We sell household appliances in Europe and want an oscillating pedestal fan for living rooms and bedrooms.
It stands on the floor, is moved and set by its owner, and runs for whole nights in summer.

1. Volume: 200,000 a year.
2. Air: the blades sweep a circle of at least 300 mm. The head is no more than 450 mm across, fittings included.
3. Height: at the highest setting, with the head level, the top is at least 1,100 mm above the floor. No setting takes it above 1,450 mm. The owner can change the height by at least 200 mm without tools.
4. Tilt: at least 30° in all, most of it upward. The head stays where it is set.
5. Sweep: at least 75° from side to side, with one full cycle in 7 to 12 seconds at top speed. The owner can start and stop the sweep while the fan runs. Holding the head still by hand must not break anything.
6. Footprint: within a circle of 700 mm.
7. Stability: it stays upright on a 10° slope, at any setting and facing any way.
8. Mass: no more than 4 kg.
9. Supply: 220 to 240 V, 50 Hz, no earth, no more than 60 W. The plug is CEE 7/16, with two 4 mm pins 19 mm long.
10. Controls: three speeds and off, and a timer of at least 100 minutes that can also be left permanently on.
11. Guarding: a 12 mm finger can't reach the blades, and opening the guard takes a tool. A 20 N push on the guard must not bring it against anything that turns.
12. Care: once the guard is open, the owner can take the blades off by hand for cleaning.
13. Surroundings: dry rooms, 5 to 40 °C.

**Design reasoning**

**Standing up on ten degrees**

The slope sets the base. The heavy things, motor, guard and blades, sit high and ahead of the pole. At full height I estimate the centre of gravity of a 3.6 kg fan at 740 mm up and 60 mm forward. With four feet, the worst case is the head facing between two of them.

I weigh a flat steel disc against a cross of two bars. The disc's own weight brings the centre of gravity down to about 660 mm, so it needs a diameter of about 350 mm; in 1.5 mm sheet that is 1.1 kg, and the fan comes to about 4.1 kg, which is over the limit. Two channel bars of 0.8 mm steel, 19 mm wide and 35 mm deep, weigh about 0.65 kg together. At 612 mm long, with feet on the ends, they span 626 mm, and the line between two neighbouring feet lies 225 mm from the pole: (225 − 60)/740 = 0.22, or about 12°. With a span of 450 mm the line comes in to about 163 mm, and the fan tips at 8°.

The bars are halved into each other so that their tops are level. The lower bar is the weaker one: at its notch only two strips of side wall remain, 17.2 mm high, with a modulus of about 79 mm³. With the whole 36 N on one foot, 300 mm away, they see about 140 MPa, without counting the flange that bridges them. That is the least yield strength to count on in DC01; with the flange as upper chord, the strips' mean stress falls to 10.8 N·m / 27.7 mm / 27.5 mm² = 14 MPa.

**Height and tilt by hand**

The pole is a 38 × 0.8 mm tube welded to a flange, with a 22 × 0.6 mm tube sliding in it. A sideways push that is just enough to tip the fan puts 36 N × 0.31 m = 11.2 N·m on the pole's foot, or 13 MPa. Where the inner tube leaves its bushing it sees about 6 N·m, or 29 MPa.

To hold the height, a screw pressing on the tube would bear on one point of a 0.6 mm wall. I use a collar whose cone closes six fingers round the tube. About 2.5 kg slides, so at a friction of 0.2 the fingers need 120 N of squeeze. A coarse 3 mm thread gives that by hand, and 240° of turn frees the tube. Travel is 255 mm, from the column's cup on the collar to the stop plug under the bushing.

Let go at full height with the collar slack, the 24 N that slides would fall with about 6 J, and could crack the cup or crush a finger on the collar. So a compression spring of 1.4 mm wire stands in the pole, between the flange and the stop plug. It is 730 mm long when free, and its 38 working coils push with 11 N at full height and 18 N at the lowest. That leaves the fall about (24.5 − 14) N × 0.255 m = 2.7 J. With the front guard and blades off, the column still weighs 19 N, hardly more than the spring's 18 N. With the rear guard off too, about 15 N is left, and at the lowest setting it rises once the collar is slack. The bare tube weighs only 1.3 N and would shoot up with about (14 − 1.3) N × 0.255 m = 3.2 J. A warning on the pole, to keep the collar tight while guards or column are off, isn't in the model yet. Nor is the catch that the bare tube needs to hold it down.

For tilt, the head's moment about its bolt is about 2.3 N·m (2.1 kg, some 100 mm ahead, with a little allowance). Smooth faces at 16.4 mm radius would need 700 N of clamping. A wing nut turned with 1 N·m gives an M6 bolt about 830 N, which leaves little once the nylon creeps. So the faces carry 40 teeth, each loaded with 3.5 N, and the nut only has to resist about 80 N of push-out. The price is that tilt goes in 9° steps. Two lugs in slots stop it at 9° down and 27° up. Neck and support are PA6 with 30% glass.

**One motor for two motions**

I buy a 50 W, three-speed capacitor motor with a thermal fuse, a swivel stud below and a worm on its rear end. I expect about 1,250 rpm. A cycle of 9 to 10 seconds needs a reduction near 200. One worm stage at module 0.8 would want a wheel of about 158 mm, and the motor cover is 104 mm across. Two stages fit: a 44-tooth worm wheel, then a 12-tooth pinion on a 54-tooth gear, 198 to 1 in all. That gives 9.5 s.

The gear turns a 15 mm crank. A 46.1 mm link joins it to a pin on the neck, 22 mm from the swivel axis, so the head rocks through 2 × asin(15/22) = 86°.

To stop the sweep, the owner pulls a knob up 6 mm. Two sprung 4 mm balls leave their notches in the worm wheel and stand on a ledge in the lid, which holds the pinion still while the wheel idles. The same balls protect the gears. The spring presses with about 3 N, and the notches' edges meet the balls at about 69°. If the head is blocked, the balls ride out at 2 × 3 N × tan 69° × 5.1 mm = 0.08 N·m on the wheel; friction may double that. Wheel, spindle and crank are acetal; the crank gear and gearbox are nylon, so that pinion and gear, and crank and boss, are unlike pairs. Two slow, greased pairs are not: the wheel idling on the stopped spindle, and the crank gear on its boss.

**A guard that is mostly air**

A wire guard with 12 mm gaps needs about 90 wires at the rim on each side, all welded. I choose one sheet of 0.8 mm DC01 per side, perforated with diamonds of 13 × 7.5 mm and drawn to shape. Strands are 0.8 mm wide, and the face passes a 5.7 mm rod. The steep wall stretches the openings. At the top and bottom of the guard, where the diamonds lie broadside to the wall, they would pass 10 mm, and a small child's finger is 8.6 mm. So there, over 30° each, the sheet stays plain from a radius of about 178 mm outward, beyond the blades' tips. That costs 75 g. Beside the plain parts the openings pass 5.7 mm / cos 45° = 8.1 mm, and elsewhere less. The front is a crowned dome with a full shoulder, the rear a cone 70 mm deep, so that form gives stiffness without ribs. Both are welded to flat rims. A vented steel plate in the middle of the rear guard is clamped to the motor cover by a hand nut.

The front rim hooks over the rear one at the bottom, four spring clips pinch the rims, and an M2.5 screw and nut lock them.

The impeller is 348 mm across, with three blades that each stay within 101° of their 120°. They don't overlap, so a plain two-part mould releases them. A cross pin in the shaft drives the hub, and a cap with a left-hand thread holds it and tightens as the motor starts.

**Making it 200,000 times**

Bars, flange, clips, hook and link are press work, and the tubes are sawn from stock. Covers, housings, knobs and gears are injection moulded. Housings round live parts are flame-retardant ABS or PP. Threads on the collar and guard nut are moulded; the cap is moulded over a brass insert. Motor, switch, 120-minute timer with a stay-on position, cord, pole spring, balls and screws are bought.

Assembly starts with the gearbox on the motor. The clutch goes in as a set, with the wheel holding the balls, then the lid, covers and neck. The neck is bolted to its support, and the column shells close round that support, the switch and the timer. The leads keep a 195 mm loop for tilt and sweep. On the base side, the bars are crossed, the feet snapped in and the pole screwed on; base cover, spring, inner tube, bushing and collar follow. Free, the spring stands 340 mm out of the pole, so a split sleeve guides it while the tube presses it down, and the tube is held until the collar is tight. The column drops onto the inner tube and a thumb screw pins it through a hole. Rear guard, nut, impeller, cap and front guard come last.

**Against the list**

- Air: met; 348 mm blades, head 405 mm across the clips.
- Height: met; 1,261 mm level, about 1,300 mm tilted up, 255 mm of adjustment.
- Tilt: met; 36°, held by teeth.
- Sweep: angle met at 86°; starting and stopping met, by the knob. The 9.5 s cycle is to be tested, as it rests on the motor's speed. The blocked head, and the clutch's grip at full upward tilt, are to be tested.
- Footprint: met; 626 mm.
- Slope: estimated at 12°; to be tested.
- Mass: met; 3.6 kg.
- Supply and controls: plug and controls met; CEE 7/16, three speeds and off, 120 minutes and stay-on. Power isn't shown: 50 W at 230 V becomes about 50 × (240/230)² = 54 W at 240 V, close to the 60 W limit. The motor's order must state 220 to 240 V, 50 Hz and that limit, and I measure it at 240 V.
- Finger and tool: met; the widest openings, on the steep wall, pass 8.1 mm at most. I gauge them at try-out.
- 20 N push: to be tested. I estimate 3 mm at the middle, where the cap is 7 mm away; the mesh may keep a slight dent.
- Care: met; cap and impeller come off by hand.
- Surroundings: motor temperature at 40 °C is to be tested, and so is the sweep gears' wear over whole nights.
- Volume: the processes suit it; the line is not costed.

Two weak spots must be mended and tested before release. Let go at full height with the collar slack, the column still falls with about 2.7 J, which may crack the cup or hurt a finger on the collar; the cup needs a soft buffer underneath. And the bare tube needs its catch, and the pole its warning.

I accept the others. Perforating scraps 77% of the meshed area, (5.7/6.5)², and expanded steel would avoid most of that. The thumb screw has to find its hole by feel, the column has 0.2 mm of play on the tube, the shells meet on a plain seam, and the blades have no camber.

design.py (build123d, millimetres) builds the pieces and their assembly, and ends with product, the parts list, where each made piece names the folder of its shop programs. Its other words: bodies: what moves as one, the first standing still; joins: how the copies of a body hold; joints: a tree, each at 0 in the pose drawn; stops: copies that meet at the end of a range; loops: pins that close a linkage; couples: gears, screws, belts and cables; followers: pushed along until they touch; springs: their two ends; cables: drawn only; order: each copy with the way it comes from, and how far; show: about six seconds of the product at work; in_place: wound, tied or threaded where it sits; yearly: how many are made in a year; spec: the ratings, loads, sizes and flows of such a product; turn: leaves its place by turning. Part 1 of 2:

FILE: design.py
"""Oscillating pedestal fan, 40 cm, on a cross base."""
from functools import cache
from math import acos, asin, atan2, cos, degrees, dist, hypot, pi, radians, sin, sqrt, tan

from build123d import *


DRAFT = 0.6
PILOT = 2.4  # for 2.9 tapping screws
THREAD_PITCH, MALE_R, FEMALE_R, CREST, FLANK = 3, (18.55, 19.45), (19.6, 18.75), 1.1, 20  # moulded thread of collar and guard nut: radii of root and crest
THREAD_LEAD = THREAD_PITCH - CREST - (MALE_R[1] - FEMALE_R[1]) * tan(radians(FLANK))  # from a male turn to the female one above it, when tight

# Base and pole: heights above the floor
BAR_L, BAR_W, BAR_H, BAR_T, BAR_TOP = 612, 19, 35, 0.8, 40
NOTCH_W, NOTCH_PLAY, BOLT_R, BOLT_D, BOLT_HOLE = 19.8, 0.3, 26, 4, 4.8
LOWER_NOTCH, UPPER_NOTCH = (-BAR_H / 2 - NOTCH_PLAY, 0), (-BAR_H, -BAR_H / 2 + NOTCH_PLAY)
PIP_BACK, PIP_DOWN, PIP_HOLE = 5, (11, 25), 3
FLANGE_D, FLANGE_T, FLANGE_COLLAR, SPIGOT_D, SPIGOT_H = 69, 2.5, 1.5, 36.2, 3
OUTER_D, OUTER_WALL, OUTER_TOP = 38, 0.8, 434
INNER_D, INNER_WALL, INNER_FOOT, INNER_TOP = 22, 0.6, 356, 746
CATCH_HOLE, CATCH_AT, THUMB_HOLE, SLEEVE_L, PLUG_SKIRT = 4.2, 16, 5.5, 22, 45
POLE_SPRING_D, POLE_SPRING_WIRE = 35.5, 1.4
POLE_SPRING_Z = (BAR_TOP + FLANGE_T + SPIGOT_H, INNER_FOOT - PLUG_SKIRT)  # from the flange's spigot to the stop plug's skirt
KEY_SLOT = 6  # width and depth of the slots that key the bushing to its tube
COLLAR_SKIRT, COLLAR_H = 9, 45
CONE = ((16.8, 30), (12.4, 40))  # inside the collar
BUSH_THREAD, BUSH_TOP = 2.3, 15.5

# Control column
CUP_FOOT, CUP_TOP = 671, 723
COLUMN_R, COLUMN_WALL, COLUMN_FOOT, COLUMN_TOP = 28.5, 2.2, 696, 890
BEAD_Z, THUMB_Z, THUMB_L, THUMB_SEAT, CORD_Z, LEADS_Z = 716, 729.5, 25, COLUMN_R + 1, 770, 845
GRIP_D, GRIP_FLATS, GRIP_NECK = 10, 8.8, 3  # double-D hole of a strain relief bushing
STEM_W, STEM_FLOOR = 26, 865
ROOMS = ((COLUMN_FOOT + 2.5, 738), (740.5, INNER_TOP + 0.1), (INNER_TOP + 2.5, STEM_FLOOR), (STEM_FLOOR + 2.5, COLUMN_TOP - 2.5))
SHELL_SCREWS = [(x, z) for x in (-22, 22) for z in (712, 877.5)]
SWITCH_Z, SWITCH_Y, SWITCH_EAR, KEY_PITCH, KEY_TRAVEL = 789, -14, 33, 13, 5
KEYS = [SWITCH_Z + KEY_PITCH * (k - 1.5) for k in range(4)]
TIMER_Z, TIMER_Y, TIMER_EAR, DIAL_Y, DIAL_SEAT = 845, -5, 20.5, -30, 5.5
TIMER_ON, TIMER_OFF, TIMER_STEP = -157.5, -112.5, 22.5  # the dial: stays on, off, and each ten minutes
TIMER_FULL = TIMER_OFF + 12 * TIMER_STEP
BLOCK_Z, BLOCK_Y, BLOCK_H = 820, 20, 13  # terminal block

# Neck: from the tilt bolt
PIVOT_Z, EAR_R, NECK_W, TILT_DOWN, TILT_UP = 913, 18, 26, 9, 27
TILT_STEP, TOOTH_R, TOOTH_H = 9, (15.2, 17.6), 1
SWIVEL_AHEAD, MOTOR_UP, ARM_TOP, LUG_R, LUG_ANGLE = 38, 92, 28, (9.5, 13.5), 40

# Motor and sweep drive: from the point where swivel and shaft cross
MOTOR_FRONT, MOTOR_REAR, SHAFT_D, STUD_D, STUD_SEAT, STUD_GROOVE = -38, 20, 8, 10, -52, -80
STUD_SCREW = (-7, STUD_D / 2)  # its head's seat; it crosses the stud's groove at a tangent
MODULE, WHEEL_TEETH, PINION_TEETH, GEAR_TEETH, SHIFT, BACKLASH = 0.8, 44, 12, 54, 0.3, 0.16
WHEEL_AT = (SHAFT_D / 2 - MODULE + MODULE * WHEEL_TEETH / 2, 43)
CRANK_AT = (-5, WHEEL_AT[1] + sqrt((MODULE * (PINION_TEETH + GEAR_TEETH) / 2) ** 2 - (WHEEL_AT[0] + 5) ** 2))
CASE_X, CASE_REAR, CASE_FLOOR, CASE_TOP, CASE_WALL = (-30, 42), 74, -16, 8, 2
LID_SCREWS = [(x, y) for x in (CASE_X[0] + 5, CASE_X[1] - 5) for y in (MOTOR_REAR + 5, CASE_REAR - 5)]
CASE_SCREWS = [(-16, -24), (16, -24)]
GEAR_Z, GEAR_FACE, WHEEL_FACE, WHEEL_BAND, WHEEL_GATE, CRANK_Z, CRANK_FLOAT = -12, 4, 6, 2, (11.7, 0), -53.3, 0.8
PINION_FOOT, PINION_TOP = CASE_FLOOR + 0.5, GEAR_Z + GEAR_FACE + 0.5  # the spindle stands on a pad, and its shoulder clears the gear
SPINDLE_D, SPINDLE_SHOULDER, SPINDLE_TOP, STROKE, LEDGE_Z = 12, 6, 24, 6, 7
BALL_D, BALL_R, BALL_Z, SPRING_D, SPRING_WIRE, SPRING_FREE = 4, 5.1, 2.5, 3.6, 0.4, 9.5
SPRING_L = 2 * (BALL_R - sqrt((BALL_D / 2) ** 2 - (SPRING_D / 2 - SPRING_WIRE) ** 2))
CRANK_R, ROCKER_R, LINK_W, LINK_T, LINK_Z, LINK_HOLE = 15, 22, 11, 1.5, -59.5, 6.2
LINK_L = round(sqrt(hypot(*CRANK_AT) ** 2 - ROCKER_R ** 2 + CRANK_R ** 2), 1)
HALF_SWEEP = degrees(asin(CRANK_R / ROCKER_R))
ROCKER_ANGLE = degrees(atan2(CRANK_AT[1], CRANK_AT[0]) - acos(ROCKER_R * cos(radians(HALF_SWEEP)) / hypot(*CRANK_AT)))
COVER_R, COVER_WALL, COVER_DEPTH, COVER_END, SLOT_W, SLOT_END = 52, 2.4, 18, 90, 30, 59
LEADS_AT, TIE_Z = (-9.5, 5.5), -44  # the leads are tied to the side of the stud that the link never reaches
BOSS_FOOT, BOSS_THREAD, BOSS_TOP, NUT_H = 3.5, 5, 18.5, 16.5

# Guard and impeller: from the plane in which the rims meet
RIM_AHEAD, GUARD_R, GUARD_DEPTH, REAR_DEPTH = 119, 200, 56, 70
RIM_BORE, RIM_H, RIM_T, RIM_HOLE_R, RIM_HOLE = 191, 1.5, 0.6, 195.7, 2.7
RIM_PLAY, RIM_NEST = 0.4, 1.7  # the front rim's lip goes over the rear one
GUARD_BORE, GUARD_PIN_R, GUARD_PIN_HOLE = 40, 29, 3.4
PLATE_R, PLATE_T, VENT_R, VENT_D, VENTS = 60, 0.8, 44, 5.5, range(0, 360, 12)
MESH_T, STRAND, MESH_PITCH, MESH_ANGLE, WALL_FOOT, MESH_TO = 0.8, 0.8, 6.5, 30, 189.7, 193
PLAIN_FROM, PLAIN_HALF = 178, 15  # radius, and angle to each side of top and bottom, where the steep wall isn't perforated: the diamonds lie broadside there
CELL = (MESH_PITCH / sin(radians(MESH_ANGLE)), MESH_PITCH / cos(radians(MESH_ANGLE)))
DIAMOND = [(u * CELL[0] / 2 * (1 - STRAND / MESH_PITCH), v * CELL[1] / 2 * (1 - STRAND / MESH_PITCH)) for u, v in ((1, 0), (0, 1), (-1, 0), (0, -1))]
FRONT_CROWN = ((60, GUARD_DEPTH, 8), (71, GUARD_DEPTH + 3, 12), (185, 47, 32))  # a dish round the disc, a crowned face, a full shoulder
REAR_CROWN = ((PLATE_R + 2, REAR_DEPTH - PLATE_T, 4), (183, 32, 30))  # a cone, for stiffness
WINDOW = 14 * MESH_PITCH  # across the flats of the hexagon that the guard plate covers
DISC_SCREW_R = 2 * CELL[0]  # the screws pass through two cells
CLIP_ANGLES, CLIP_T, CLIP_BEND, CLIP_BACK, CLIP_RANGE, HOOK_STUD = (30, 150, 210, 330), 0.4, 0.6, 4.9, (-4, 90), 6.5
DIMPLE_AT, DIMPLE_D, DIMPLE_H = 11, 1.2, 0.2  # a clip bears on its dimple, and has so much play on its rivet
HOOK_T = CLIP_T + DIMPLE_H
HUB_R, HUB_HALF, HUB_WALL, HUB_BOSS, PIN_Z, SHAFT_TIP = 40, 34, 2.2, -2, 1.5, 44
BLADE_LEAD, PAD = 220, (-47.5, 50.5)  # advance in one turn, and angles of a blade's root
BLADE = [(38, -47), (80, -48), (112, -50), (136, -50.5), (153, -47), (163, -41), (169, -32), (173, -19),
         (174, -7), (173, 3), (167, 13), (154, 21), (134, 28), (105, 35), (78, 42), (38, 50)]  # radius, angle
CAP_H, INSERT_L, INSERT_BORE = 14, 12, 10.5

YAW, TILT, SWEEP = 54, 2 * TILT_STEP, -38


def polar(r, angle, about=(0, 0)):
    return about[0] + r * cos(radians(angle)), about[1] + r * sin(radians(angle))


def bearing(a, b):
    return degrees(atan2(b[1] - a[1], b[0] - a[0]))


ROCKER_PIN = polar(ROCKER_R, ROCKER_ANGLE - SWEEP)
SPAN = dist(CRANK_AT, ROCKER_PIN)
CRANK_ANGLE = bearing(CRANK_AT, ROCKER_PIN) + degrees(acos((CRANK_R ** 2 + SPAN ** 2 - LINK_L ** 2) / (2 * CRANK_R * SPAN)))
CRANK_PIN = polar(CRANK_R, CRANK_ANGLE, CRANK_AT)
GEAR_LINE = bearing(WHEEL_AT, CRANK_AT)
WHEEL_ANGLE = GEAR_LINE + (180 - GEAR_TEETH * (CRANK_ANGLE - GEAR_LINE - 180)) / PINION_TEETH
CUT, KEEP = Mode.SUBTRACT, Mode.INTERSECT
LOW = (Align.CENTER, Align.CENTER, Align.MIN)


def outline(*corners):
    """A face through corners (u, v), or (u, v, radius) where they are rounded."""
    face = Face(Wire.make_polygon([c[:2] for c in corners]))
    for u, v, radius in (c for c in corners if len(c) == 3):
        face = face.fillet_2d(radius, [face.vertices().sort_by_distance((u, v, 0))[0]])
    return face if face.normal_at().Z > 0 else -face


def turned(*corners):
    """The outline (radius, z) revolved about Z."""
    return Solid.revolve(Plane.XZ * outline(*corners), 360, Axis.Z)


def pin(d, start, end, draft=0):
    """A round pin, d across at start, that narrows toward end."""
    way = Vector(end) - Vector(start)
    plane = Plane(start, z_dir=way)
    if draft:
        return Solid.make_cone(d / 2, d / 2 - way.length * tan(radians(draft)), way.length, plane)
    return Solid.make_cylinder(d / 2, way.length, plane)


def pilot(start, end):
    return pin(PILOT, start, end, DRAFT)


def drawn(face, way, draft=DRAFT):
    """The face extruded along way, narrowing by the draft."""
    return Solid.extrude_taper(face if face.normal_at().dot(Vector(way)) > 0 else -face, way, draft) if draft else Solid.extrude(face, way)


def block(xs, ys, zs, draws=None, draft=DRAFT):
    """A box between limits; along the axis that draws, it narrows from the first limit to the second."""
    limits, k = (xs, ys, zs), "XYZ".index(draws or "Z")
    (u0, u1), (v0, v1) = limits[:k] + limits[k + 1:]
    start, end = limits[k]
    face = Face(Wire.make_polygon([(*p[:k], start, *p[k:]) for p in ((u0, v0), (u1, v0), (u1, v1), (u0, v1))]))
    return drawn(face, tuple((end - start) * (i == k) for i in range(3)), draft if draws else 0)


def sideways(face, x0, x1, inset=0, draft=DRAFT):
    """The side view (Y, Z), inset from its edge, drawn from x0 to x1."""
    face = Face(face.outer_wire().offset_2d(-inset, kind=Kind.INTERSECTION)) if inset else face
    return drawn(Plane.YZ.offset(x0) * face, (x1 - x0, 0, 0), draft)


def ridge(radii, start, turns):
    """The turns of a moulded right-hand thread, which starts on +X at that height."""
    root, crest = radii
    sunk = crest + 1.4 * (root - crest)
    half = CREST / 2 + abs(sunk - crest) * tan(radians(FLANK))
    section = Plane.XZ * outline((crest + 0.02, -CREST / 2), (crest - 0.02, CREST / 2), (sunk, half), (sunk, -half))
    turn = Solid.sweep(section, Wire([Edge.make_helix(THREAD_PITCH, THREAD_PITCH, root)]), is_frenet=True)
    return [Pos(0, 0, start + k * THREAD_PITCH) * turn for k in range(turns)]


def teeth(count, shift=0):
    """An involute spur gear's face, with a tooth on +X."""
    pitch = MODULE * count / 2
    base, root, tip = pitch * cos(radians(20)), pitch - MODULE * (1.25 - shift), pitch + MODULE * (1 + shift)
    involute = lambda r: tan(acos(base / r)) - acos(base / r)
    half = lambda r: degrees((MODULE * (pi / 2 + 2 * shift * tan(radians(20))) - BACKLASH / 2) / (2 * pitch) + involute(pitch) - involute(max(r, base)))
    flank, edges = (root, (max(root, base) + tip) / 2, tip), []
    for at in (360 * k / count for k in range(count)):
        up, down = ([polar(r, at + side * half(r)) for r in flank] for side in (-1, 1))
        edges += [Edge.make_three_point_arc(*up), Edge.make_line(up[2], down[2]), Edge.make_three_point_arc(*down[::-1]),
                  Edge.make_line(down[0], polar(root, at + 360 / count - half(root)))]
    return Face(Wire(edges))


# ---------------------------------------------------------------- stand

def bar_section(inset, depth=BAR_H):
    w, r = BAR_W / 2 - inset, 2 * BAR_T - inset
    return outline((-w, -depth), (w, -depth), (w, -inset, r), (-w, -inset, r))


def make_bar(notch):
    with BuildPart() as bar:
        with BuildSketch(Plane.YZ):
            add(bar_section(0))
            add(bar_section(BAR_T), mode=CUT)
        extrude(amount=BAR_L / 2, both=True)
        add(block((-NOTCH_W / 2, NOTCH_W / 2), (-BAR_W, BAR_W), notch), mode=CUT)
        for side in (-1, 1):
            add(pin(BOLT_HOLE, (side * BOLT_R, 0, 0), (side * BOLT_R, 0, -5)), mode=CUT)
            x = side * (BAR_L / 2 - PIP_BACK)
            add([pin(PIP_HOLE, (x, -BAR_W, -z), (x, BAR_W, -z)) for z in PIP_DOWN], mode=CUT)
    return bar.part


def make_lower_bar():
    return make_bar(LOWER_NOTCH)


def make_upper_bar():
    return make_bar(UPPER_NOTCH)


def make_foot():
    inside = BAR_W / 2 - BAR_T - 0.1
    ramp = [(-PIP_BACK - 2, inside - 0.2), (-PIP_BACK + 0.5, inside + 0.6), (0, inside + 0.6)]
    lead_in = outline(*ramp, *((x, -y) for x, y in ramp[::-1]))
    with BuildPart() as foot:
        with BuildSketch(Plane.XZ):
            add(outline((0, 0), (0, -BAR_TOP), (7, -BAR_TOP, 4), (7, 0, 2)))
        extrude(amount=BAR_W / 2, both=True, taper=DRAFT)
        with BuildSketch(Plane.XZ):
            add(outline((2, -BAR_T), (-16, -BAR_T), (-16, 2 - BAR_H), (-8, 2 - BAR_H), (-6, -BAR_TOP), (2, -BAR_TOP)))
        extrude(amount=inside, both=True, taper=DRAFT)
        chamfer(foot.edges().filter_by(lambda e: abs(e.center().Y) > inside - 0.1 and e.center().X < -1 and e.center().Z > -2), 0.7)
        add([pin(PIP_HOLE - 0.5, (-PIP_BACK, -BAR_W, -z), (-PIP_BACK, BAR_W, -z)) & drawn(lead_in, (0, 0, -BAR_H), 0) for z in PIP_DOWN])
        add(block((-17, 5), (-6.8, 6.8), (-BAR_TOP - 1, -2.8), "Z"), mode=CUT)
    return foot.part


def make_flange():
    with BuildPart() as flange:
        Cylinder(FLANGE_D / 2, FLANGE_T, align=LOW)
        Cylinder(SPIGOT_D / 2, FLANGE_T + SPIGOT_H, align=LOW)  # drawn spigot, which centres the tube and backs its weld
        Hole((SPIGOT_D - FLANGE_T) / 2)
        with PolarLocations(BOLT_R, 4):  # drawn collars, tapped M4
            Cylinder((BOLT_D + FLANGE_T) / 2, FLANGE_T + FLANGE_COLLAR, align=LOW)
            Hole(BOLT_D / 2)
    return flange.part


def make_tube(d, wall, length, holes):
    with BuildPart() as tube:
        Cylinder(d / 2, length, align=LOW)
        Hole(d / 2 - wall)
        add([pin(size, (0, 0, z), (0, d, z)) for size, z in holes], mode=CUT)
    return tube.part


OUTER_L = OUTER_TOP - BAR_TOP - FLANGE_T
OUTER_TUBE = dict(d=OUTER_D, wall=OUTER_WALL, length=OUTER_L, holes=[(CATCH_HOLE, OUTER_L - CATCH_AT)])
INNER_TUBE = dict(d=INNER_D, wall=INNER_WALL, length=INNER_TOP - INNER_FOOT, holes=[(CATCH_HOLE, CATCH_AT), (THUMB_HOLE, THUMB_Z - INNER_FOOT)])


def make_outer_tube():
    return make_tube(**OUTER_TUBE) - block((-OUTER_D, OUTER_D), (-KEY_SLOT / 2, KEY_SLOT / 2), (OUTER_L - KEY_SLOT, OUTER_L))


def make_inner_tube():
    return make_tube(**INNER_TUBE)


def cover_notches():
    return [block((-10.2, 10.2), (-45, 45), (0, BAR_TOP), "Z").rotate(Axis.Z, a) for a in (0, 90)]


def make_base_cover():
    with BuildPart() as cover:
        add(turned((42.5, 1), (40, 49, 4.5), (31.5, 50, 1), (31, 57, 3.5), (19.4, 57.5), (19.4, 55.7),
                   (29.2, 55.3, 1.8), (29.7, 48.3, 2.5), (38.3, 47.3, 2.8), (40.7, 1)))
        add(cover_notches(), mode=CUT)
    return cover.part


def catch(r, z):
    """A barb on a tongue, which springs into the hole in a tube's wall: the barb, and the slits beside it."""
    slits = [block((s * 3.3, s * 5.7), (4, r + 2), (z * SLEEVE_L / CATCH_AT * 1.05, z / 8), "Z") for s in (-1, 1)]
    lead_in = outline((r - 1, 0), (r + 0.75, 0), (r + 0.75, z), (r - 1, z * 1.25))
    return pin(CATCH_HOLE - 0.5, (0, r - 0.7, z), (0, r + 1, z)) & sideways(lead_in, -3, 3, draft=0), slits


def finger_bore():
    tip = CONE[1][1] - COLLAR_SKIRT
    return turned((0, 0), (INNER_D / 2 + tip * tan(radians(DRAFT)), 0), (INNER_D / 2, tip), (0, tip))


def make_bushing():
    (r0, z0), (r1, z1) = ((r, z - COLLAR_SKIRT) for r, z in CONE)
    bore, (root, crest), top, finger = OUTER_D / 2 - OUTER_WALL - 0.05, MALE_R, BUSH_TOP, 14.2
    barb, slits = catch(bore, -CATCH_AT)
    with BuildPart() as bushing:
        add(turned((bore - 2.1, -SLEEVE_L), (bore - 0.25, -SLEEVE_L), (bore, 0), (crest, 0), (crest, 1.2), (root, 1.2), (root, top), (finger + 0.2, top),
                   (finger, z1 - (finger - r1) * (z1 - z0) / (r0 - r1)), (r1, z1), (0, z1), (0, top - 2.8), (bore - 2.5, top - 2.8, 1)))
        add(ridge(MALE_R, BUSH_THREAD, 4))
        add([finger_bore(), *slits], mode=CUT)
        add(barb)
        add([block((s * (bore - 1), s * OUTER_D / 2), (0.25 - KEY_SLOT / 2, KEY_SLOT / 2 - 0.25), (0, 0.4 - KEY_SLOT), "Z") for s in (-1, 1)])  # take the collar's torque
        add([block((-1.2, 1.2), (-16, 16), (z1 + 1, top), "Z").rotate(Axis.Z, a) for a in (30, 90, 150)], mode=CUT)  # six fingers
    return bushing.part


def make_collar():
    r, end = FEMALE_R[0], COLLAR_SKIRT + BUSH_TOP
    with BuildPart() as collar:
        with BuildSketch(Plane.XZ):
            with BuildLine():
                ThreePointArc((23, 16), (21.2, 30), (14, COLLAR_H))
                Polyline((14, COLLAR_H), (11.5, COLLAR_H), (11.6, CONE[1][1] + 2), *CONE[::-1], (r - 0.8, end + 2), (r - 0.02, end), (r + 0.36, 0), (22.8, 0), (23, 16))
            make_face()
        revolve()
        add([pin(20, (30.8, 0, -3), (33.4, 0, 18)).rotate(Axis.Z, a) for a in range(50, 360, 60)], mode=CUT)  # grip flutes
        add(ridge(FEMALE_R, COLLAR_SKIRT + BUSH_THREAD + THREAD_LEAD, 3))
    return collar.part


def plug_bore():
    r = INNER_D / 2 - INNER_WALL - 1.85
    return turned((0, -2), (r, -2), (r - 0.25, SLEEVE_L), (0, SLEEVE_L))


def make_pole_spring():
    foot, top = POLE_SPRING_Z
    with BuildPart() as spring:
        Cylinder(POLE_SPRING_D / 2, top - foot, align=LOW)
        Hole(POLE_SPRING_D / 2 - POLE_SPRING_WIRE)
    return spring.part


def make_stop_plug():
    bore, guide = INNER_D / 2 - INNER_WALL - 0.05, OUTER_D / 2 - OUTER_WALL - 0.2
    barb, slits = catch(bore, CATCH_AT)
    with BuildPart() as plug:
        add(turned((0, -2), (guide - 2.5, -2), (guide - 1.9, -PLUG_SKIRT), (guide, -PLUG_SKIRT), (guide - 0.5, 0), (bore, 0), (bore - 0.25, SLEEVE_L), (0, SLEEVE_L)))
        add([plug_bore(), *slits], mode=CUT)
        add(barb)
    return plug.part

# ---------------------------------------------------------------- control column

def make_cup():
    bore = COLUMN_R + 0.05
    with BuildPart() as cup:
        add(turned((11.3, CUP_FOOT), (27.4, CUP_FOOT, 8), (28.7, COLUMN_FOOT - 2.4), (30.7, COLUMN_FOOT - 1.4, 1), (31.1, CUP_TOP, 1), (bore + 0.3, CUP_TOP),
                   (bore + 0.24, BEAD_Z + 1.46), (bore + 0.9, BEAD_Z + 0.32), (bore + 0.89, BEAD_Z - 0.6), (bore + 0.2, BEAD_Z - 1.8), (bore, COLUMN_FOOT),
                   (26.6, COLUMN_FOOT), (25.3, CUP_FOOT + 2.2, 5.8), (11.3, CUP_FOOT + 2.2)))
    return cup.part


def shell_seats(side):
    """Half holes in the bulkheads, for the inner tube and for the neck support's stem."""
    return [pin(INNER_D + 0.2, (0, 0, COLUMN_FOOT - 1), (0, 0, INNER_TOP - 1)),
            block((-STEM_W / 2 - 0.2, STEM_W / 2 + 0.2), (0, side * (STEM_W / 2 + 0.05)), (STEM_FLOOR - 1, COLUMN_TOP + 1), "Y")]

def make_shell(side):
    """Half of the column, toward side * Y, with the bulkheads that hold the tube and the neck support."""
    out, wide = (0, side * 2 * COLUMN_R), (-2 * COLUMN_R, 2 * COLUMN_R)
    bead = turned((COLUMN_R - 0.5, BEAD_Z - 2.8), (COLUMN_R + 0.9, BEAD_Z - 0.4), (COLUMN_R + 0.9, BEAD_Z + 0.4), (COLUMN_R - 0.5, BEAD_Z + 2.8))
    with BuildPart() as shell:
        add(turned((0, COLUMN_FOOT), (COLUMN_R, COLUMN_FOOT), (COLUMN_R, COLUMN_TOP, 3), (0, COLUMN_TOP)))
        add(bead & block((-6, 6), out, (COLUMN_FOOT, CUP_TOP), "Y"))  # short, with 30 degree flanks, so that the cup pulls off by hand
        add(block(wide, out, (COLUMN_FOOT, COLUMN_TOP), "Y"), mode=KEEP)
        inside = pin(2 * (COLUMN_R - COLUMN_WALL), (0, 0, COLUMN_FOOT), (0, 0, COLUMN_TOP))
        add([inside & block(wide, out, room, "Y") for room in ROOMS], mode=CUT)
        add(shell_seats(side), mode=CUT)
    return shell.part


def in_column(*solids):
    return [s & pin(2 * COLUMN_R - 2, (0, 0, COLUMN_FOOT), (0, 0, COLUMN_TOP)) for s in solids]


def front_openings():
    """The hollow behind the dial, the knob's hole and the keys' windows."""
    return [pin(32.5, (0, -19, TIMER_Z), (0, DIAL_Y + COLUMN_WALL, TIMER_Z), 2), pin(26.8, (0, DIAL_Y, TIMER_Z), (0, -20, TIMER_Z)),
            *(block((-7.9, 7.9), (-22, -30), (z - 5.2, z + 5.2), "Y") for z in KEYS)]


def make_front_shell():
    posts = [(0, SWITCH_Y, SWITCH_Z + s * SWITCH_EAR) for s in (-1, 1)] + [(s * TIMER_EAR, TIMER_Y, TIMER_Z) for s in (-1, 1)]
    with BuildPart() as shell:
        add(make_shell(-1))
        add(pin(36.5, (0, DIAL_Y, TIMER_Z), (0, -20, TIMER_Z), -2))
        add(front_openings(), mode=CUT)
        ticks = [(TIMER_ON, 1, 17), *((TIMER_OFF + k * TIMER_STEP, 0.5, 17 - k % 2) for k in range(13))]
        add([Pos(0, DIAL_Y, TIMER_Z) * Rot(0, a, 0) * block((-w, w), (0, 0.4), (14, r)) for a, w, r in ticks], mode=CUT)
        add(in_column(*(pin(9.4, (x, 0, z), (x, -26, z), -DRAFT) for x, z in SHELL_SCREWS), *(pin(6.4, p, (p[0], -28, p[2]), -DRAFT) for p in posts)))
        add([pilot((x, y, z), (x, y - 11.5, z)) for x, y, z in posts + [(x, 0, z) for x, z in SHELL_SCREWS]], mode=CUT)
    return shell.part


def double_d(play):
    """The cord grip's neck, whose flats keep it from turning."""
    with BuildSketch(mode=Mode.PRIVATE) as neck:
        Circle(GRIP_D / 2 + play)
        Rectangle(GRIP_FLATS + 2 * play, 2 * GRIP_D, mode=KEEP)
    return neck.face()


def make_rear_shell():
    with BuildPart() as shell:
        add(make_shell(1))
        add(in_column(*(pin(9.4, (x, 0, z), (x, 26, z), -DRAFT) for x, z in SHELL_SCREWS), pin(11.5, (0, 12, THUMB_Z), (0, 28, THUMB_Z), -DRAFT),
                      pin(7, (0, BLOCK_Y, BLOCK_Z), (0, 28, BLOCK_Z), -DRAFT)))
        add(pilot((0, BLOCK_Y, BLOCK_Z), (0, BLOCK_Y + 6.6, BLOCK_Z)), mode=CUT)
        for x, z in SHELL_SCREWS:  # screw wells
            add([pin(3.2, (x, 0, z), (x, 3, z)), pin(6, (x, 2.5, z), (x, 26, z), -DRAFT)], mode=CUT)
        add(pin(10, (0, COLUMN_R - COLUMN_WALL, THUMB_Z), (0, THUMB_SEAT, THUMB_Z), DRAFT))  # flat seat for the thumb screw's shoulder
        add([pin(5.6, (0, 30, THUMB_Z), (0, 18, THUMB_Z), DRAFT), pin(6, (0, 12, THUMB_Z), (0, 18, THUMB_Z))], mode=CUT)  # thumb screw and its M5 heat-set insert
        for z in (CORD_Z, LEADS_Z):  # flat seats for the cord grips
            add(pin(14, (0, COLUMN_R - GRIP_NECK + 0.05, z), (0, COLUMN_R, z)))
            add(Pos(0, COLUMN_R, z) * Rot(-90, 0, 0) * drawn(double_d(0.05), (0, 0, -GRIP_NECK), 0), mode=CUT)
    return shell.part


def make_timer_knob():
    with BuildPart() as knob:
        add(turned((0, 8), (0, 10), (12.4, 10, 2.5), (13.1, -3.1), (14.5, -3.1), (14.5, -4.6), (11.4, -4.6), (10.7, 8, 1)))  # its flange lies behind the dial
        add(pin(9.4, (0, 0, 0), (0, 0, 9), -DRAFT))
        add(block((-1.4, 1.4), (-10, 10), (9, 17), "Z", 2))
        with BuildSketch():
            Circle(2.95)  # pressed on a 6 mm shaft with a flat
            add(outline((-4, 1.5), (4, 1.5), (4, 4), (-4, 4)), mode=CUT)
        extrude(amount=DIAL_SEAT, mode=CUT)
    return knob.part


def tilt_lugs(play=0, down=0, up=0):
    """The support's two lugs; with play and the tilt's range, the neck's slots that stop them."""
    section = outline((0, LUG_R[0] - play), (3, LUG_R[0] - play), (3, LUG_R[1] + play), (0, LUG_R[1] + play))
    return [Solid.revolve(section.rotate(Axis.X, a - LUG_ANGLE / 2 - down), LUG_ANGLE + down + up, Axis.X) for a in (90, 270)]


def tilt_teeth(deeper=0):
    """The support's ring of face teeth; deeper, the neck's grooves for them."""
    top, half = TOOTH_H + deeper, lambda x: 0.85 - x * tan(radians(30))
    section = Pos(0, 0, TOOTH_R[0] - 2 * deeper) * outline((0, -half(0)), (top, -half(top)), (top, half(top)), (0, half(0)))
    tooth = drawn(section, (0, 0, TOOTH_R[1] - TOOTH_R[0] + 6 * deeper), 0)
    return [tooth.rotate(Axis.X, a) for a in range(0, 360, TILT_STEP)]


def make_neck_support():
    w, top, (low, high) = STEM_W / 2, COLUMN_TOP - PIVOT_Z, (z - PIVOT_Z for z in ROOMS[-1])
    half = [(w, STEM_FLOOR - PIVOT_Z), (w, low + 0.2), (w + 4, low + 0.2), (w + 4, high - 0.2), (w, high - 0.2), (w, top), (w + 3, top), (w + 3, top + 3.5)]
    stem = outline(*half, *((-y, z) for y, z in half[::-1]))
    with BuildSketch() as ear:
        Circle(EAR_R)
        add([stem, outline((-w, top + 3), (w, top + 3), (w, 0), (-w, 0))])
    with BuildPart() as support:
        add([sideways(ear.face(), 0, -w, draft=0.8), sideways(stem, 0, w)])
        add([pin(2 * EAR_R - 5.2, (-w, 0, 0), (-3, 0, 0), 1), block((-w, -3), (2.6 - w, w - 2.6), (low + 0.5, -EAR_R), "X"),
             block((w, 0), (2.6 - w, w - 2.6), (low + 0.5, top + 1), "X")], mode=CUT)
        add([block(xs, (-w - 1.2, w + 1.2), (low + 3, high - 3), "X") for xs in ((-w, -3), (w, 0))], mode=CUT)
        add(pin(16, (-3, 0, 0), (-8, 0, 0), 1))
        with BuildSketch(Plane.YZ.offset(-8)):
            RegularPolygon(4.95, 6, major_radius=False)  # the head of the ISO 4017 M6 bolt is pressed in, and stays there with the nut off
        extrude(amount=5, mode=CUT)
        add(pin(6.2, (-4, 0, 0), (1, 0, 0)), mode=CUT)
        add(pin(17, (0, 0, 0), (-0.3, 0, 0)), mode=CUT)  # relieved, so that the faces bear far out
        add(tilt_lugs() + tilt_teeth())
    return support.part


def make_neck():
    w, y = NECK_W / 2, -SWIVEL_AHEAD
    foot, seat, link, groove = (MOTOR_UP + z for z in (STUD_GROOVE - 7, STUD_SEAT - 2, LINK_Z, STUD_GROOVE))
    px, py = polar(ROCKER_R, ROCKER_ANGLE, (0, y))
    across = lambda x: (x, y + STUD_SCREW[1], groove)
    with BuildSketch() as side:
        with BuildLine():
            arc = CenterArc((0, 0), EAR_R, -135, 185)
            Polyline(arc @ 1, (0, ARM_TOP), (y, ARM_TOP), (y, foot), arc @ 0)
        make_face()
    with BuildPart() as neck:
        add(sideways(side.face(), 0, w))
        add(sideways(side.face(), w, 3, 2.6), mode=CUT)
        add([pin(17.5, (0, y, foot), (0, y, seat), DRAFT) & block((0, x), (y - 10, y + 10), (foot, seat + 1), "X") for x in (-w, w)])
        add([pin(13, (3, 0, 0), (w, 0, 0), 1), *(pin(7, across(0), across(x), DRAFT) for x in (STUD_SCREW[0], w))])
        add([block((0, px + 5), (py - 6, py + 6), (ARM_TOP - 3.5, ARM_TOP), "X"), pin(9, (px, py, ARM_TOP - 1), (px, py, link), DRAFT),
             pin(LINK_HOLE - 0.2, (px, py, link), (px, py, link + LINK_T + 0.3))])
        add([pin(STUD_D + 0.2, (0, y, 0), (0, y, seat)), pilot((px, py, link + 3), (px, py, ARM_TOP - 2.5)), pin(6.6, (w, 0, 0), (0, 0, 0), 0.8)], mode=CUT)
        add([pin(6, across(STUD_SCREW[0]), across(-w)), pin(3, across(5.5), across(-w), -DRAFT), pilot(across(w), across(5.5))], mode=CUT)  # the screw's thread bites beyond the stud
        add(tilt_lugs(0.3, TILT_DOWN, TILT_UP) + tilt_teeth(0.15), mode=CUT)
    return neck.part


# ---------------------------------------------------------------- sweep drive

def crank_bore():
    return pin(9.95, (*CRANK_AT, CRANK_Z), (*CRANK_AT, GEAR_Z + 1), DRAFT)


def motor_holes():
    return [pin(d, (x, MOTOR_REAR, z), (x, MOTOR_REAR + 4, z)) for d, (x, z) in zip((11.1, 4.4, 4.4), [(0, 0), *CASE_SCREWS])]


def make_gear_case():
    (x0, x1), wheel, crank, under = CASE_X, WHEEL_AT, CRANK_AT, CASE_FLOOR - CASE_WALL
    with BuildPart() as case:
        for inset, floor, mode in ((0, under, Mode.ADD), (CASE_WALL, CASE_FLOOR, CUT)):
            with BuildSketch(Plane.XY.offset(CASE_TOP)), Locations(((x0 + x1) / 2, (MOTOR_REAR + CASE_REAR) / 2)):
                RectangleRounded(x1 - x0 - 2 * inset, CASE_REAR - MOTOR_REAR - 2 * inset, 5 - inset)
            extrude(amount=floor - CASE_TOP, taper=DRAFT, mode=mode)
        add(block((-23, 23), (MOTOR_REAR, MOTOR_REAR + 1), (under, CASE_TOP)))
        add(block((-23, 23), (MOTOR_REAR - 2, MOTOR_REAR + 2.55), (under + 1, -30), "Z") & block(CASE_X, (MOTOR_REAR, CASE_REAR), (-30, CASE_TOP)))
        add([pin(7, (x, y, CASE_TOP), (x, y, CASE_FLOOR), -DRAFT) for x, y in LID_SCREWS])
        add(pin(17, (*wheel, CASE_FLOOR), (*wheel, -5.1), DRAFT) - pin(SPINDLE_D + 0.5, (*wheel, CASE_FLOOR), (*wheel, 0), -DRAFT)
            - pin(MODULE * (GEAR_TEETH + 3), (*crank, CASE_FLOOR), (*crank, 0), -DRAFT))
        add([pin(7.6, (*wheel, CASE_FLOOR), (*wheel, PINION_FOOT)), pin(4, (*wheel, CASE_FLOOR), (*wheel, -6), DRAFT)])
        add([pin(14.6, (*crank, under), (*crank, CRANK_Z + CRANK_FLOAT), DRAFT), pin(13, (*crank, CASE_FLOOR), (*crank, GEAR_Z), DRAFT),
             pin(7.4, (0, CASE_REAR - 1, 0), (0, COVER_END - COVER_WALL, 0), DRAFT)])
        add(pin(28, (*crank, under), (*crank, under - 1.8)))  # pad and ribs carry the link's pull to the motor screws
        add([block((x - 1, x + 1), (MOTOR_REAR + 1, y), (under, -29), "Z") for x, y in ((-21.6, 40), (21.6, 40), crank)])
        add([crank_bore(), *motor_holes(), pilot((0, COVER_END, 0), (0, CASE_REAR, 0))], mode=CUT)
        add([pilot((x, y, CASE_TOP), (x, y, CASE_FLOOR + 2)) for x, y in LID_SCREWS], mode=CUT)
    return case.part


def lid_windows():
    """With the knob up, the balls click into these and stand on their ledge: the knob stays up, and the head still."""
    window = block((SPINDLE_D / 2 - 0.4, 7.4), (-1.7, 1.7), (SPINDLE_SHOULDER + STROKE + 2, LEDGE_Z), "Z")
    return [Pos(WHEEL_AT) * window.rotate(Axis.Z, a) for a in range(10, 360, 45)]


def make_gear_lid():
    (x0, x1), bore, roof = CASE_X, SPINDLE_D / 2 + 0.15, SPINDLE_SHOULDER + STROKE
    with BuildPart() as lid:
        with BuildSketch(Plane.XY.offset(CASE_TOP)), Locations(((x0 + x1) / 2, (MOTOR_REAR + CASE_REAR) / 2 + 0.1)):
            RectangleRounded(x1 - x0, CASE_REAR - MOTOR_REAR - 0.2, 5)
        extrude(amount=CASE_WALL)
        with Locations(*LID_SCREWS):
            Hole(1.6, 20)
        with Locations(WHEEL_AT):
            add(turned((0, 5.2), (9.2, 5.2), (9.2, CASE_TOP), (9, roof + 2), (0, roof + 2)))
            add(turned((0, 5), (bore + 1.1, 5), (bore + 0.05, LEDGE_Z - 0.4), (bore, roof), (3.6, roof), (3.6, roof + 2), (0, roof + 2)), mode=CUT)
        add(lid_windows(), mode=CUT)
    return lid.part


def make_worm_wheel():
    bore, half, band, rim = SPINDLE_D / 2 + 0.1, WHEEL_FACE / 2, WHEEL_BAND / 2, teeth(WHEEL_TEETH)
    twist = degrees(band * MODULE / (SHAFT_D - 2 * MODULE) / (MODULE * WHEEL_TEETH / 2))  # right-handed, at the worm's lead angle
    with BuildPart() as wheel:
        add(Solid.extrude_linear_with_rotation(Pos(0, 0, -band) * Rot(0, 0, -twist) * rim, (0, 0, 0), (0, 0, WHEEL_BAND), 2 * twist))
        add([drawn(Pos(0, 0, s * band) * Rot(0, 0, s * twist) * rim, (0, 0, s * (half - band)), 0) for s in (-1, 1)])  # straight beyond the band where the worm bears
        add([turned((8.7, s * 1.2), (14.6, s * 1.2), (14.7, s * half), (8.7, s * half)) for s in (-1, 1)], mode=CUT)
        add(turned((0, -5), (8.7, -5), (8.8, 0), (8.7, 5), (0, 5)))
        add(pin(2.4, (*WHEEL_GATE, 0), (*WHEEL_GATE, 5), DRAFT))  # a pad for the gate, clear of the faces that run
        add(turned((0, -5), (bore, -5), (bore, 3.8), (bore + 1.2, 5), (0, 5)), mode=CUT)  # the chamfer leads the balls in
        with PolarLocations(BALL_R - 0.04, 4):  # notches for the clutch balls
            add(pin(BALL_D + 0.1, (0, 0, BALL_Z - 2.2), (0, 0, 5)), mode=CUT)
    return wheel.part


def make_spindle():
    with BuildPart() as spindle:
        extrude(Pos(0, 0, PINION_FOOT) * teeth(PINION_TEETH, SHIFT), PINION_TOP - PINION_FOOT)
        add([pin(SPINDLE_D, (0, 0, PINION_TOP), (0, 0, SPINDLE_SHOULDER), 0.7), pin(7, (0, 0, SPINDLE_SHOULDER), (0, 0, SPINDLE_TOP), DRAFT)])
        add([pin(4.2, (0, 0, PINION_FOOT), (0, 0, -1.2), DRAFT), pilot((0, 0, SPINDLE_TOP), (0, 0, SPINDLE_SHOULDER)),
             pin(BALL_D + 0.25, (-SPINDLE_D, 0, BALL_Z), (SPINDLE_D, 0, BALL_Z))], mode=CUT)
    return spindle.part


def make_clutch_spring():
    with BuildPart() as spring:
        Cylinder(SPRING_D / 2, SPRING_L, align=LOW)
        Hole(SPRING_D / 2 - SPRING_WIRE)
    return spring.part


def make_clutch_knob():
    with BuildPart() as knob:
        add(turned((3.4, -4), (5, -4), (5.5, 35), (8.5, 36.5), (8.5, 39, 1), (3.5, 39), (3.1, 2.5), (1.6, 2.5), (1.6, 0.4), (2.7, 0.4), (2.7, 0), (3.35, 0)))  # its seat clears the spindle's gate
    return knob.part


def flats(play):
    """The crank's end with two flats, by which its gear drives it."""
    return pin(8.6 + play, (0, 0, GEAR_Z), (0, 0, GEAR_Z + GEAR_FACE)) & block((-9, 9), (-3 - play / 2, 3 + play / 2), (GEAR_Z, 0))


def make_crank_gear():
    with BuildPart() as gear:
        extrude(Pos(0, 0, GEAR_Z) * teeth(GEAR_TEETH, -SHIFT), GEAR_FACE)
        add(turned((6.5, GEAR_Z + 2.2), (18, GEAR_Z + 2.2), (18.2, GEAR_Z + GEAR_FACE), (6.3, GEAR_Z + GEAR_FACE)), mode=CUT)
        add(flats(0.2), mode=CUT)
    return gear.part


def make_crank():
    under = CRANK_Z - 3
    with BuildPart() as crank:
        with BuildSketch(Plane.XY.offset(under)), Locations((CRANK_R / 2 - 0.75, 0)):
            SlotCenterToCenter(CRANK_R - 1.5, 13)
        extrude(amount=3)
        add([pin(9.75, (0, 0, CRANK_Z), (0, 0, GEAR_Z), DRAFT), flats(0)])
        add([pin(d, (CRANK_R, 0, under), (CRANK_R, 0, z)) for d, z in ((9, LINK_Z + LINK_T + 0.25), (LINK_HOLE - 0.2, LINK_Z))])
        add([pin(5.4, (0, 0, under), (0, 0, GEAR_Z - 7), DRAFT), pilot((0, 0, 0), (0, 0, GEAR_Z - 7)), pilot((CRANK_R, 0, LINK_Z), (CRANK_R, 0, CRANK_Z))], mode=CUT)
    return crank.part


def make_link():
    with BuildPart() as link:
        with BuildSketch(), Locations((LINK_L / 2, 0)):
            SlotCenterToCenter(LINK_L, LINK_W)
        extrude(amount=LINK_T)
        with Locations((0, 0), (LINK_L, 0)):
            Hole(LINK_HOLE / 2)
    return link.part


# ---------------------------------------------------------------- motor covers

COVER_FACE = REAR_DEPTH - RIM_AHEAD
COVER_SCREWS = [polar(GUARD_PIN_R, a) for a in (45, 135, 225, 315)]
COVER_L = COVER_END - COVER_FACE - COVER_DEPTH


def front_holes():
    """Vents in the shoulder, and wells for the motor screws."""
    seat = COVER_FACE - MOTOR_FRONT
    vents = [block((42.5, 48), (-2, 2), (1, -COVER_DEPTH + 1), "Z", 1).rotate(Axis.Z, a) for a in VENTS]
    return vents + [s for x, y in COVER_SCREWS for s in (pin(8.7, (x, y, 0), (x, y, seat + 2.5), DRAFT), pin(4.4, (x, y, 0), (x, y, seat)))]


def make_front_cover():
    r, w, seat, lap = COVER_R, COVER_WALL, COVER_FACE - MOTOR_FRONT, -COVER_DEPTH - 2.5
    key = turned((r - w, lap), (r, lap), (r, -COVER_DEPTH), (r - w, -COVER_DEPTH)) & block((0.15 - SLOT_W / 2, SLOT_W / 2 - 0.15), (-2 * r, 0), (-COVER_DEPTH, lap), "Z", 2)
    with BuildPart() as cover:
        add(turned((15.6, BOSS_TOP), (MALE_R[0], BOSS_TOP), (MALE_R[0], BOSS_FOOT), (GUARD_BORE / 2 - 0.4, BOSS_FOOT), (GUARD_BORE / 2 - 0.3, 0), (r - 0.4, 0, 11), (r, -COVER_DEPTH),
                   (r - w / 2 - 0.2, -COVER_DEPTH), (r - w / 2 - 0.2, lap), (r - w, lap), (r - w - 0.4, -w, 8.6), (15.9, -w)))
        add(ridge(MALE_R, BOSS_THREAD, 4))
        add(key)  # fills the mouth of the rear cover's slot, which lines that cover up with the knob
        add([pin(12.6, (x, y, -1), (x, y, seat), DRAFT) for x, y in COVER_SCREWS])
        add(front_holes(), mode=CUT)
        with PolarLocations(GUARD_PIN_R, 2):
            Cylinder(GUARD_PIN_HOLE / 2 - 0.2, 3, align=LOW)
    return cover.part


def rear_openings():
    """Vents in the end, and the slot for stud and crank."""
    vents = [block((14, 32), (-1.6, 1.6), (COVER_L - 6, COVER_L + 1), "Z", 1).rotate(Axis.Z, a) for a in range(0, 360, 20)]
    return [*vents, block((-SLOT_W / 2, SLOT_W / 2), (40, COVER_R + 3), (-1, SLOT_END - COVER_FACE - COVER_DEPTH), "Z")]


def knob_hole(reach):
    z = WHEEL_AT[1] - COVER_FACE - COVER_DEPTH
    return pin(12, (WHEEL_AT[0], -38, z), (WHEEL_AT[0], -reach, z), -DRAFT)


def make_rear_cover():
    r, w = COVER_R, COVER_WALL
    with BuildPart() as cover:
        add(turned((1.6, COVER_L), (r - 1.5, COVER_L, 16), (r, 0), (r - w / 2 + 0.1, 0), (r - w / 2 + 0.1, 2.7), (r - w, 2.7), (r - 1.5 - w, COVER_L - w, 16 - w), (1.6, COVER_L - w)))
        add([*rear_openings(), knob_hole(r)], mode=CUT)
    return cover.part

# ---------------------------------------------------------------- guard and impeller

def guard_form(crown, inset=0):
    """Half the section of what a guard encloses, inset from its outside."""
    foot = RIM_H - RIM_T
    with BuildSketch(Plane.XZ) as form:
        add(outline((-5, crown[0][1]), *crown, (WALL_FOOT, foot, 1.5), (230, foot), (230, -20), (-5, -20)))
        if inset:
            offset(amount=-inset)
        split(bisect_by=Plane.YZ)
    return form.sketch


def mesh_section(crown):
    return ((guard_form(crown) - guard_form(crown, MESH_T)).face() & block((1, MESH_TO), (-1, 1), (-1, REAR_DEPTH))).face()

def make_mesh(crown, *windows):
    """One even diamond mesh, from the middle to the rim, but plain on the steep wall at top and bottom."""
    section = mesh_section(crown)
    punch = Solid.extrude(outline(*DIAMOND), (0, 0, REAR_DEPTH))
    cells = [Vector(i * CELL[0] / 2, j * CELL[1] / 2) for i in range(int(2 * GUARD_R / CELL[0]) + 1) for j in range(i % 2, int(2 * GUARD_R / CELL[1]) + 1, 2)]
    cells = [p for p in cells if p.length < PLAIN_FROM or p.X > p.Y * tan(radians(PLAIN_HALF))]
    skin = []
    for angle in range(0, 90, 15):  # one quarter, sector by sector, then mirrored
        a, b = (Vector(0, 1).rotate(Axis.Z, angle + k) for k in (0, 15))
        sector = Solid.revolve(section.rotate(Axis.Z, angle), 15, Axis.Z)
        sector = sector.cut(*windows, *(Pos(p) * punch for p in cells if a.dot(p) > -CELL[0] / 2 and b.dot(p) < CELL[0] / 2 and p.length < GUARD_R))
        skin += [f for f in sector.faces() if min(abs(a.dot(f.center())), abs(b.dot(f.center()))) > 1e-5]
    quarter = Shell(skin)
    quarters = (quarter, quarter.mirror(Plane.XZ), quarter.mirror(Plane.YZ), quarter.rotate(Axis.Z, 180))
    return Solid(Shell([f for q in quarters for f in q.faces()]))


def make_front_mesh():
    return make_mesh(FRONT_CROWN)


def make_rear_mesh():
    return make_mesh(REAR_CROWN, extrude(RegularPolygon(WINDOW / 2, 6, major_radius=False, rotation=MESH_ANGLE), REAR_DEPTH).solid())


def make_guard_plate():
    """The rear guard's middle, which the nut clamps to the motor cover."""
    with BuildPart() as plate:
        Cylinder(PLATE_R, PLATE_T, align=LOW)
        Hole(GUARD_BORE / 2)
        with PolarLocations(GUARD_PIN_R, 2):
            Hole(GUARD_PIN_HOLE / 2)
        with PolarLocations(VENT_R, len(VENTS)):
            Hole(VENT_D / 2)
    return plate.part


HOOK_HOLES = [(s * HOOK_STUD, -RIM_HOLE_R) for s in (-1, 1)]
FRONT_RIM = dict(r=GUARD_R, lip=RIM_T + RIM_NEST, holes=[polar(RIM_HOLE_R, a) for a in (*CLIP_ANGLES, 90)] + HOOK_HOLES)
REAR_RIM = dict(r=GUARD_R - RIM_T - RIM_PLAY, lip=2 * RIM_H - RIM_T, holes=[(0, RIM_HOLE_R)])


def make_rim(r, lip, holes):
    web = RIM_H - RIM_T
    with BuildPart() as rim:
        add(turned((r, RIM_H - lip), (r, RIM_H), (RIM_BORE, RIM_H), (RIM_BORE, web), (r - RIM_T, web), (r - RIM_T, RIM_H - lip)))
        with Locations(*holes):
            Hole(RIM_HOLE / 2, 2 * RIM_H)
    return rim.part


def make_guard_rim():
    return make_rim(**FRONT_RIM)


def make_rear_rim():
    return make_rim(**REAR_RIM)


CLIP = dict(t=CLIP_T, jaws=(-RIM_H, RIM_H + DIMPLE_H), holes=[0], back=(4.3, 24),
            front=[(3, 24), (-3, 19.5, 3), (-3, -3, 2.5), (3, -3, 2.5)], rear=[(3, 24), (-3, 22.5), (0, 7), (3, 4.3)])
HOOK = dict(t=HOOK_T, jaws=(-RIM_H - RIM_NEST - 0.3, RIM_H), holes=[-HOOK_STUD, HOOK_STUD], back=(-10, 10),
            front=[(3, 10), (-3, 10, 2), (-3, -10, 2), (3, -10)], rear=[(3, 10), (0.5, 9), (0.5, -9), (3, -10)])


def make_channel(t, jaws, holes, back, front, rear):
    """A U that straddles both rims; X points away from the shaft."""
    low, high = jaws
    with BuildPart() as channel:
        with BuildSketch(Plane.XZ.offset(-back[1])):
            for grow, mode in ((t, Mode.ADD), (0, CUT)):
                x, r = CLIP_BACK + grow, CLIP_BEND + grow
                add(outline((3, low - grow), (x, low - grow, r), (x, high + grow, r), (3, high + grow)), mode=mode)
        extrude(amount=back[1] - back[0])
        extrude(Pos(0, 0, high) * outline(*front), t)
        extrude(Pos(0, 0, low - t) * outline(*rear), t)
        add([pin(RIM_HOLE, (0, y, 0), (0, y, 2 * RIM_H)) for y in holes], mode=CUT)
    return channel.part


def make_clip():
    dimple = pin(DIMPLE_D + 2 * DIMPLE_H, (0, DIMPLE_AT, RIM_H + DIMPLE_H), (0, DIMPLE_AT, RIM_H), 45)
    return make_channel(**CLIP) + dimple - Pos(0, 0, CLIP_T) * dimple


def make_hook():
    return make_channel(**HOOK)


def make_guard_nut():
    with BuildPart() as nut:
        add(turned((FEMALE_R[0] + 0.35, 0), (26, 0), (26, 2.5), (22.4, 2.5, 1), (22.2, NUT_H), (FEMALE_R[0] - 0.02, NUT_H), (FEMALE_R[0] + 0.17, 4.5)))
        add(ridge(FEMALE_R, BOSS_THREAD + THREAD_LEAD - PLATE_T, 3))
        add([block((21, 25.7), (-1.2, 1.2), (2, NUT_H), "Z").rotate(Axis.Z, a) for a in range(0, 360, 45)])
    return nut.part


def screw_face(below, above, angles=(-54, 54)):
    """A slab along the blades' helicoid; below and above are its reach at the hub and at the tip."""
    sections = []
    for angle in (angles[0] + (angles[1] - angles[0]) * k / 8 for k in range(9)):
        z = BLADE_LEAD * angle / 360
        corners = ((HUB_R - 6, z - below[0]), (190, z - below[1]), (190, z + above[1]), (HUB_R - 6, z + above[0]))
        sections.append(Wire.make_polygon([(*polar(r, angle), h) for r, h in corners]))
    return Solid.make_loft(sections)


def blade_plan():
    with BuildPart() as plan:
        with BuildSketch(Plane.XY.offset(-HUB_HALF - 1)):
            with BuildLine():
                edge = Spline([polar(*p) for p in BLADE])
                ThreePointArc(edge @ 1, (BLADE[0][0], 0), edge @ 0)
            make_face()
        extrude(amount=2 * HUB_HALF + 2)
    return plan.part


def make_impeller():
    r, h, w = HUB_R, HUB_HALF, HUB_WALL
    blade = screw_face((1.7, 0.8), (1.7, 0.8)) & blade_plan()
    pad = screw_face((2 * h, 2 * h), (0, 0), PAD) & pin(2 * r + 0.6, (0, 0, -h), (0, 0, h), -DRAFT)  # the hub's draft behind a blade
    with BuildPart() as impeller:
        add(turned((0, -h), (r, -h), (r - 0.7, h, 2), (0, h)))
        with PolarLocations(0, 3):
            add(pad)
            add(blade)
        add(turned((0, -h), (r - w + 0.3, -h), (r - w - 0.4, h - w, 1), (0, h - w)), mode=CUT)
        add(pin(14, (0, 0, HUB_BOSS), (0, 0, h - 1), -DRAFT))
        add([block((6, r - 1.5), (-1, 1), (h - 1, h - 20), "Z").rotate(Axis.Z, a) for a in range(0, 360, 60)])
        add([pin(SHAFT_D + 0.15, (0, 0, HUB_BOSS), (0, 0, h)), block((-9, 9), (-1.6, 1.6), (HUB_BOSS, PIN_Z + 1.5), "Z")], mode=CUT)  # 8 mm shaft and its cross pin
    return impeller.part


def make_cap_insert():
    return (hexagon(11, INSERT_L, SHAFT_D) + pin(SHAFT_D, (0, 0, INSERT_BORE), (0, 0, INSERT_L))) - turned((5.2, 6), (7, 6), (7, 8), (5.2, 8))


def make_blade_cap():
    with BuildPart() as cap:
        add(turned((0, 0), (8, 0), (8.2, CAP_H - 2), (11, CAP_H - 2), (12.5, 0.5), (14.5, 0.5), (12.8, CAP_H, 2), (0, CAP_H)))
        add([pin(2.4, (14.3, 0, -0.5), (12.8, 0, CAP_H - 3)).rotate(Axis.Z, a) & pin(40, (0, 0, 0.5), (0, 0, CAP_H)) for a in range(0, 360, 30)])
        add([make_cap_insert(), pin(SHAFT_D + 1, (0, 0, 0), (0, 0, INSERT_BORE))], mode=CUT)
    return cap.part


def make_centre_disc():
    with BuildPart() as disc:
        add(turned((48, 0), (48, 0.9), (47.5, 6, 3.5), (35.8, 6.8), (35, 8.5, 1.5), (12, 10, 150), (0, 10), (0, 8), (12, 8, 148), (33.8, 6.6), (34.6, 4.9), (45.6, 4.1, 1.6), (46, 0)))
        with PolarLocations(DISC_SCREW_R, 2):  # bosses, whose spigots centre the disc in the mesh
            add([pin(7.6, (0, 0, 0), (0, 0, 8), -DRAFT), pin(MESH_PITCH - STRAND - 0.4, (0, 0, 0), (0, 0, 0.15 - MESH_T))])
            add(pilot((0, 0, -MESH_T), (0, 0, 6.5)), mode=CUT)
    return disc.part
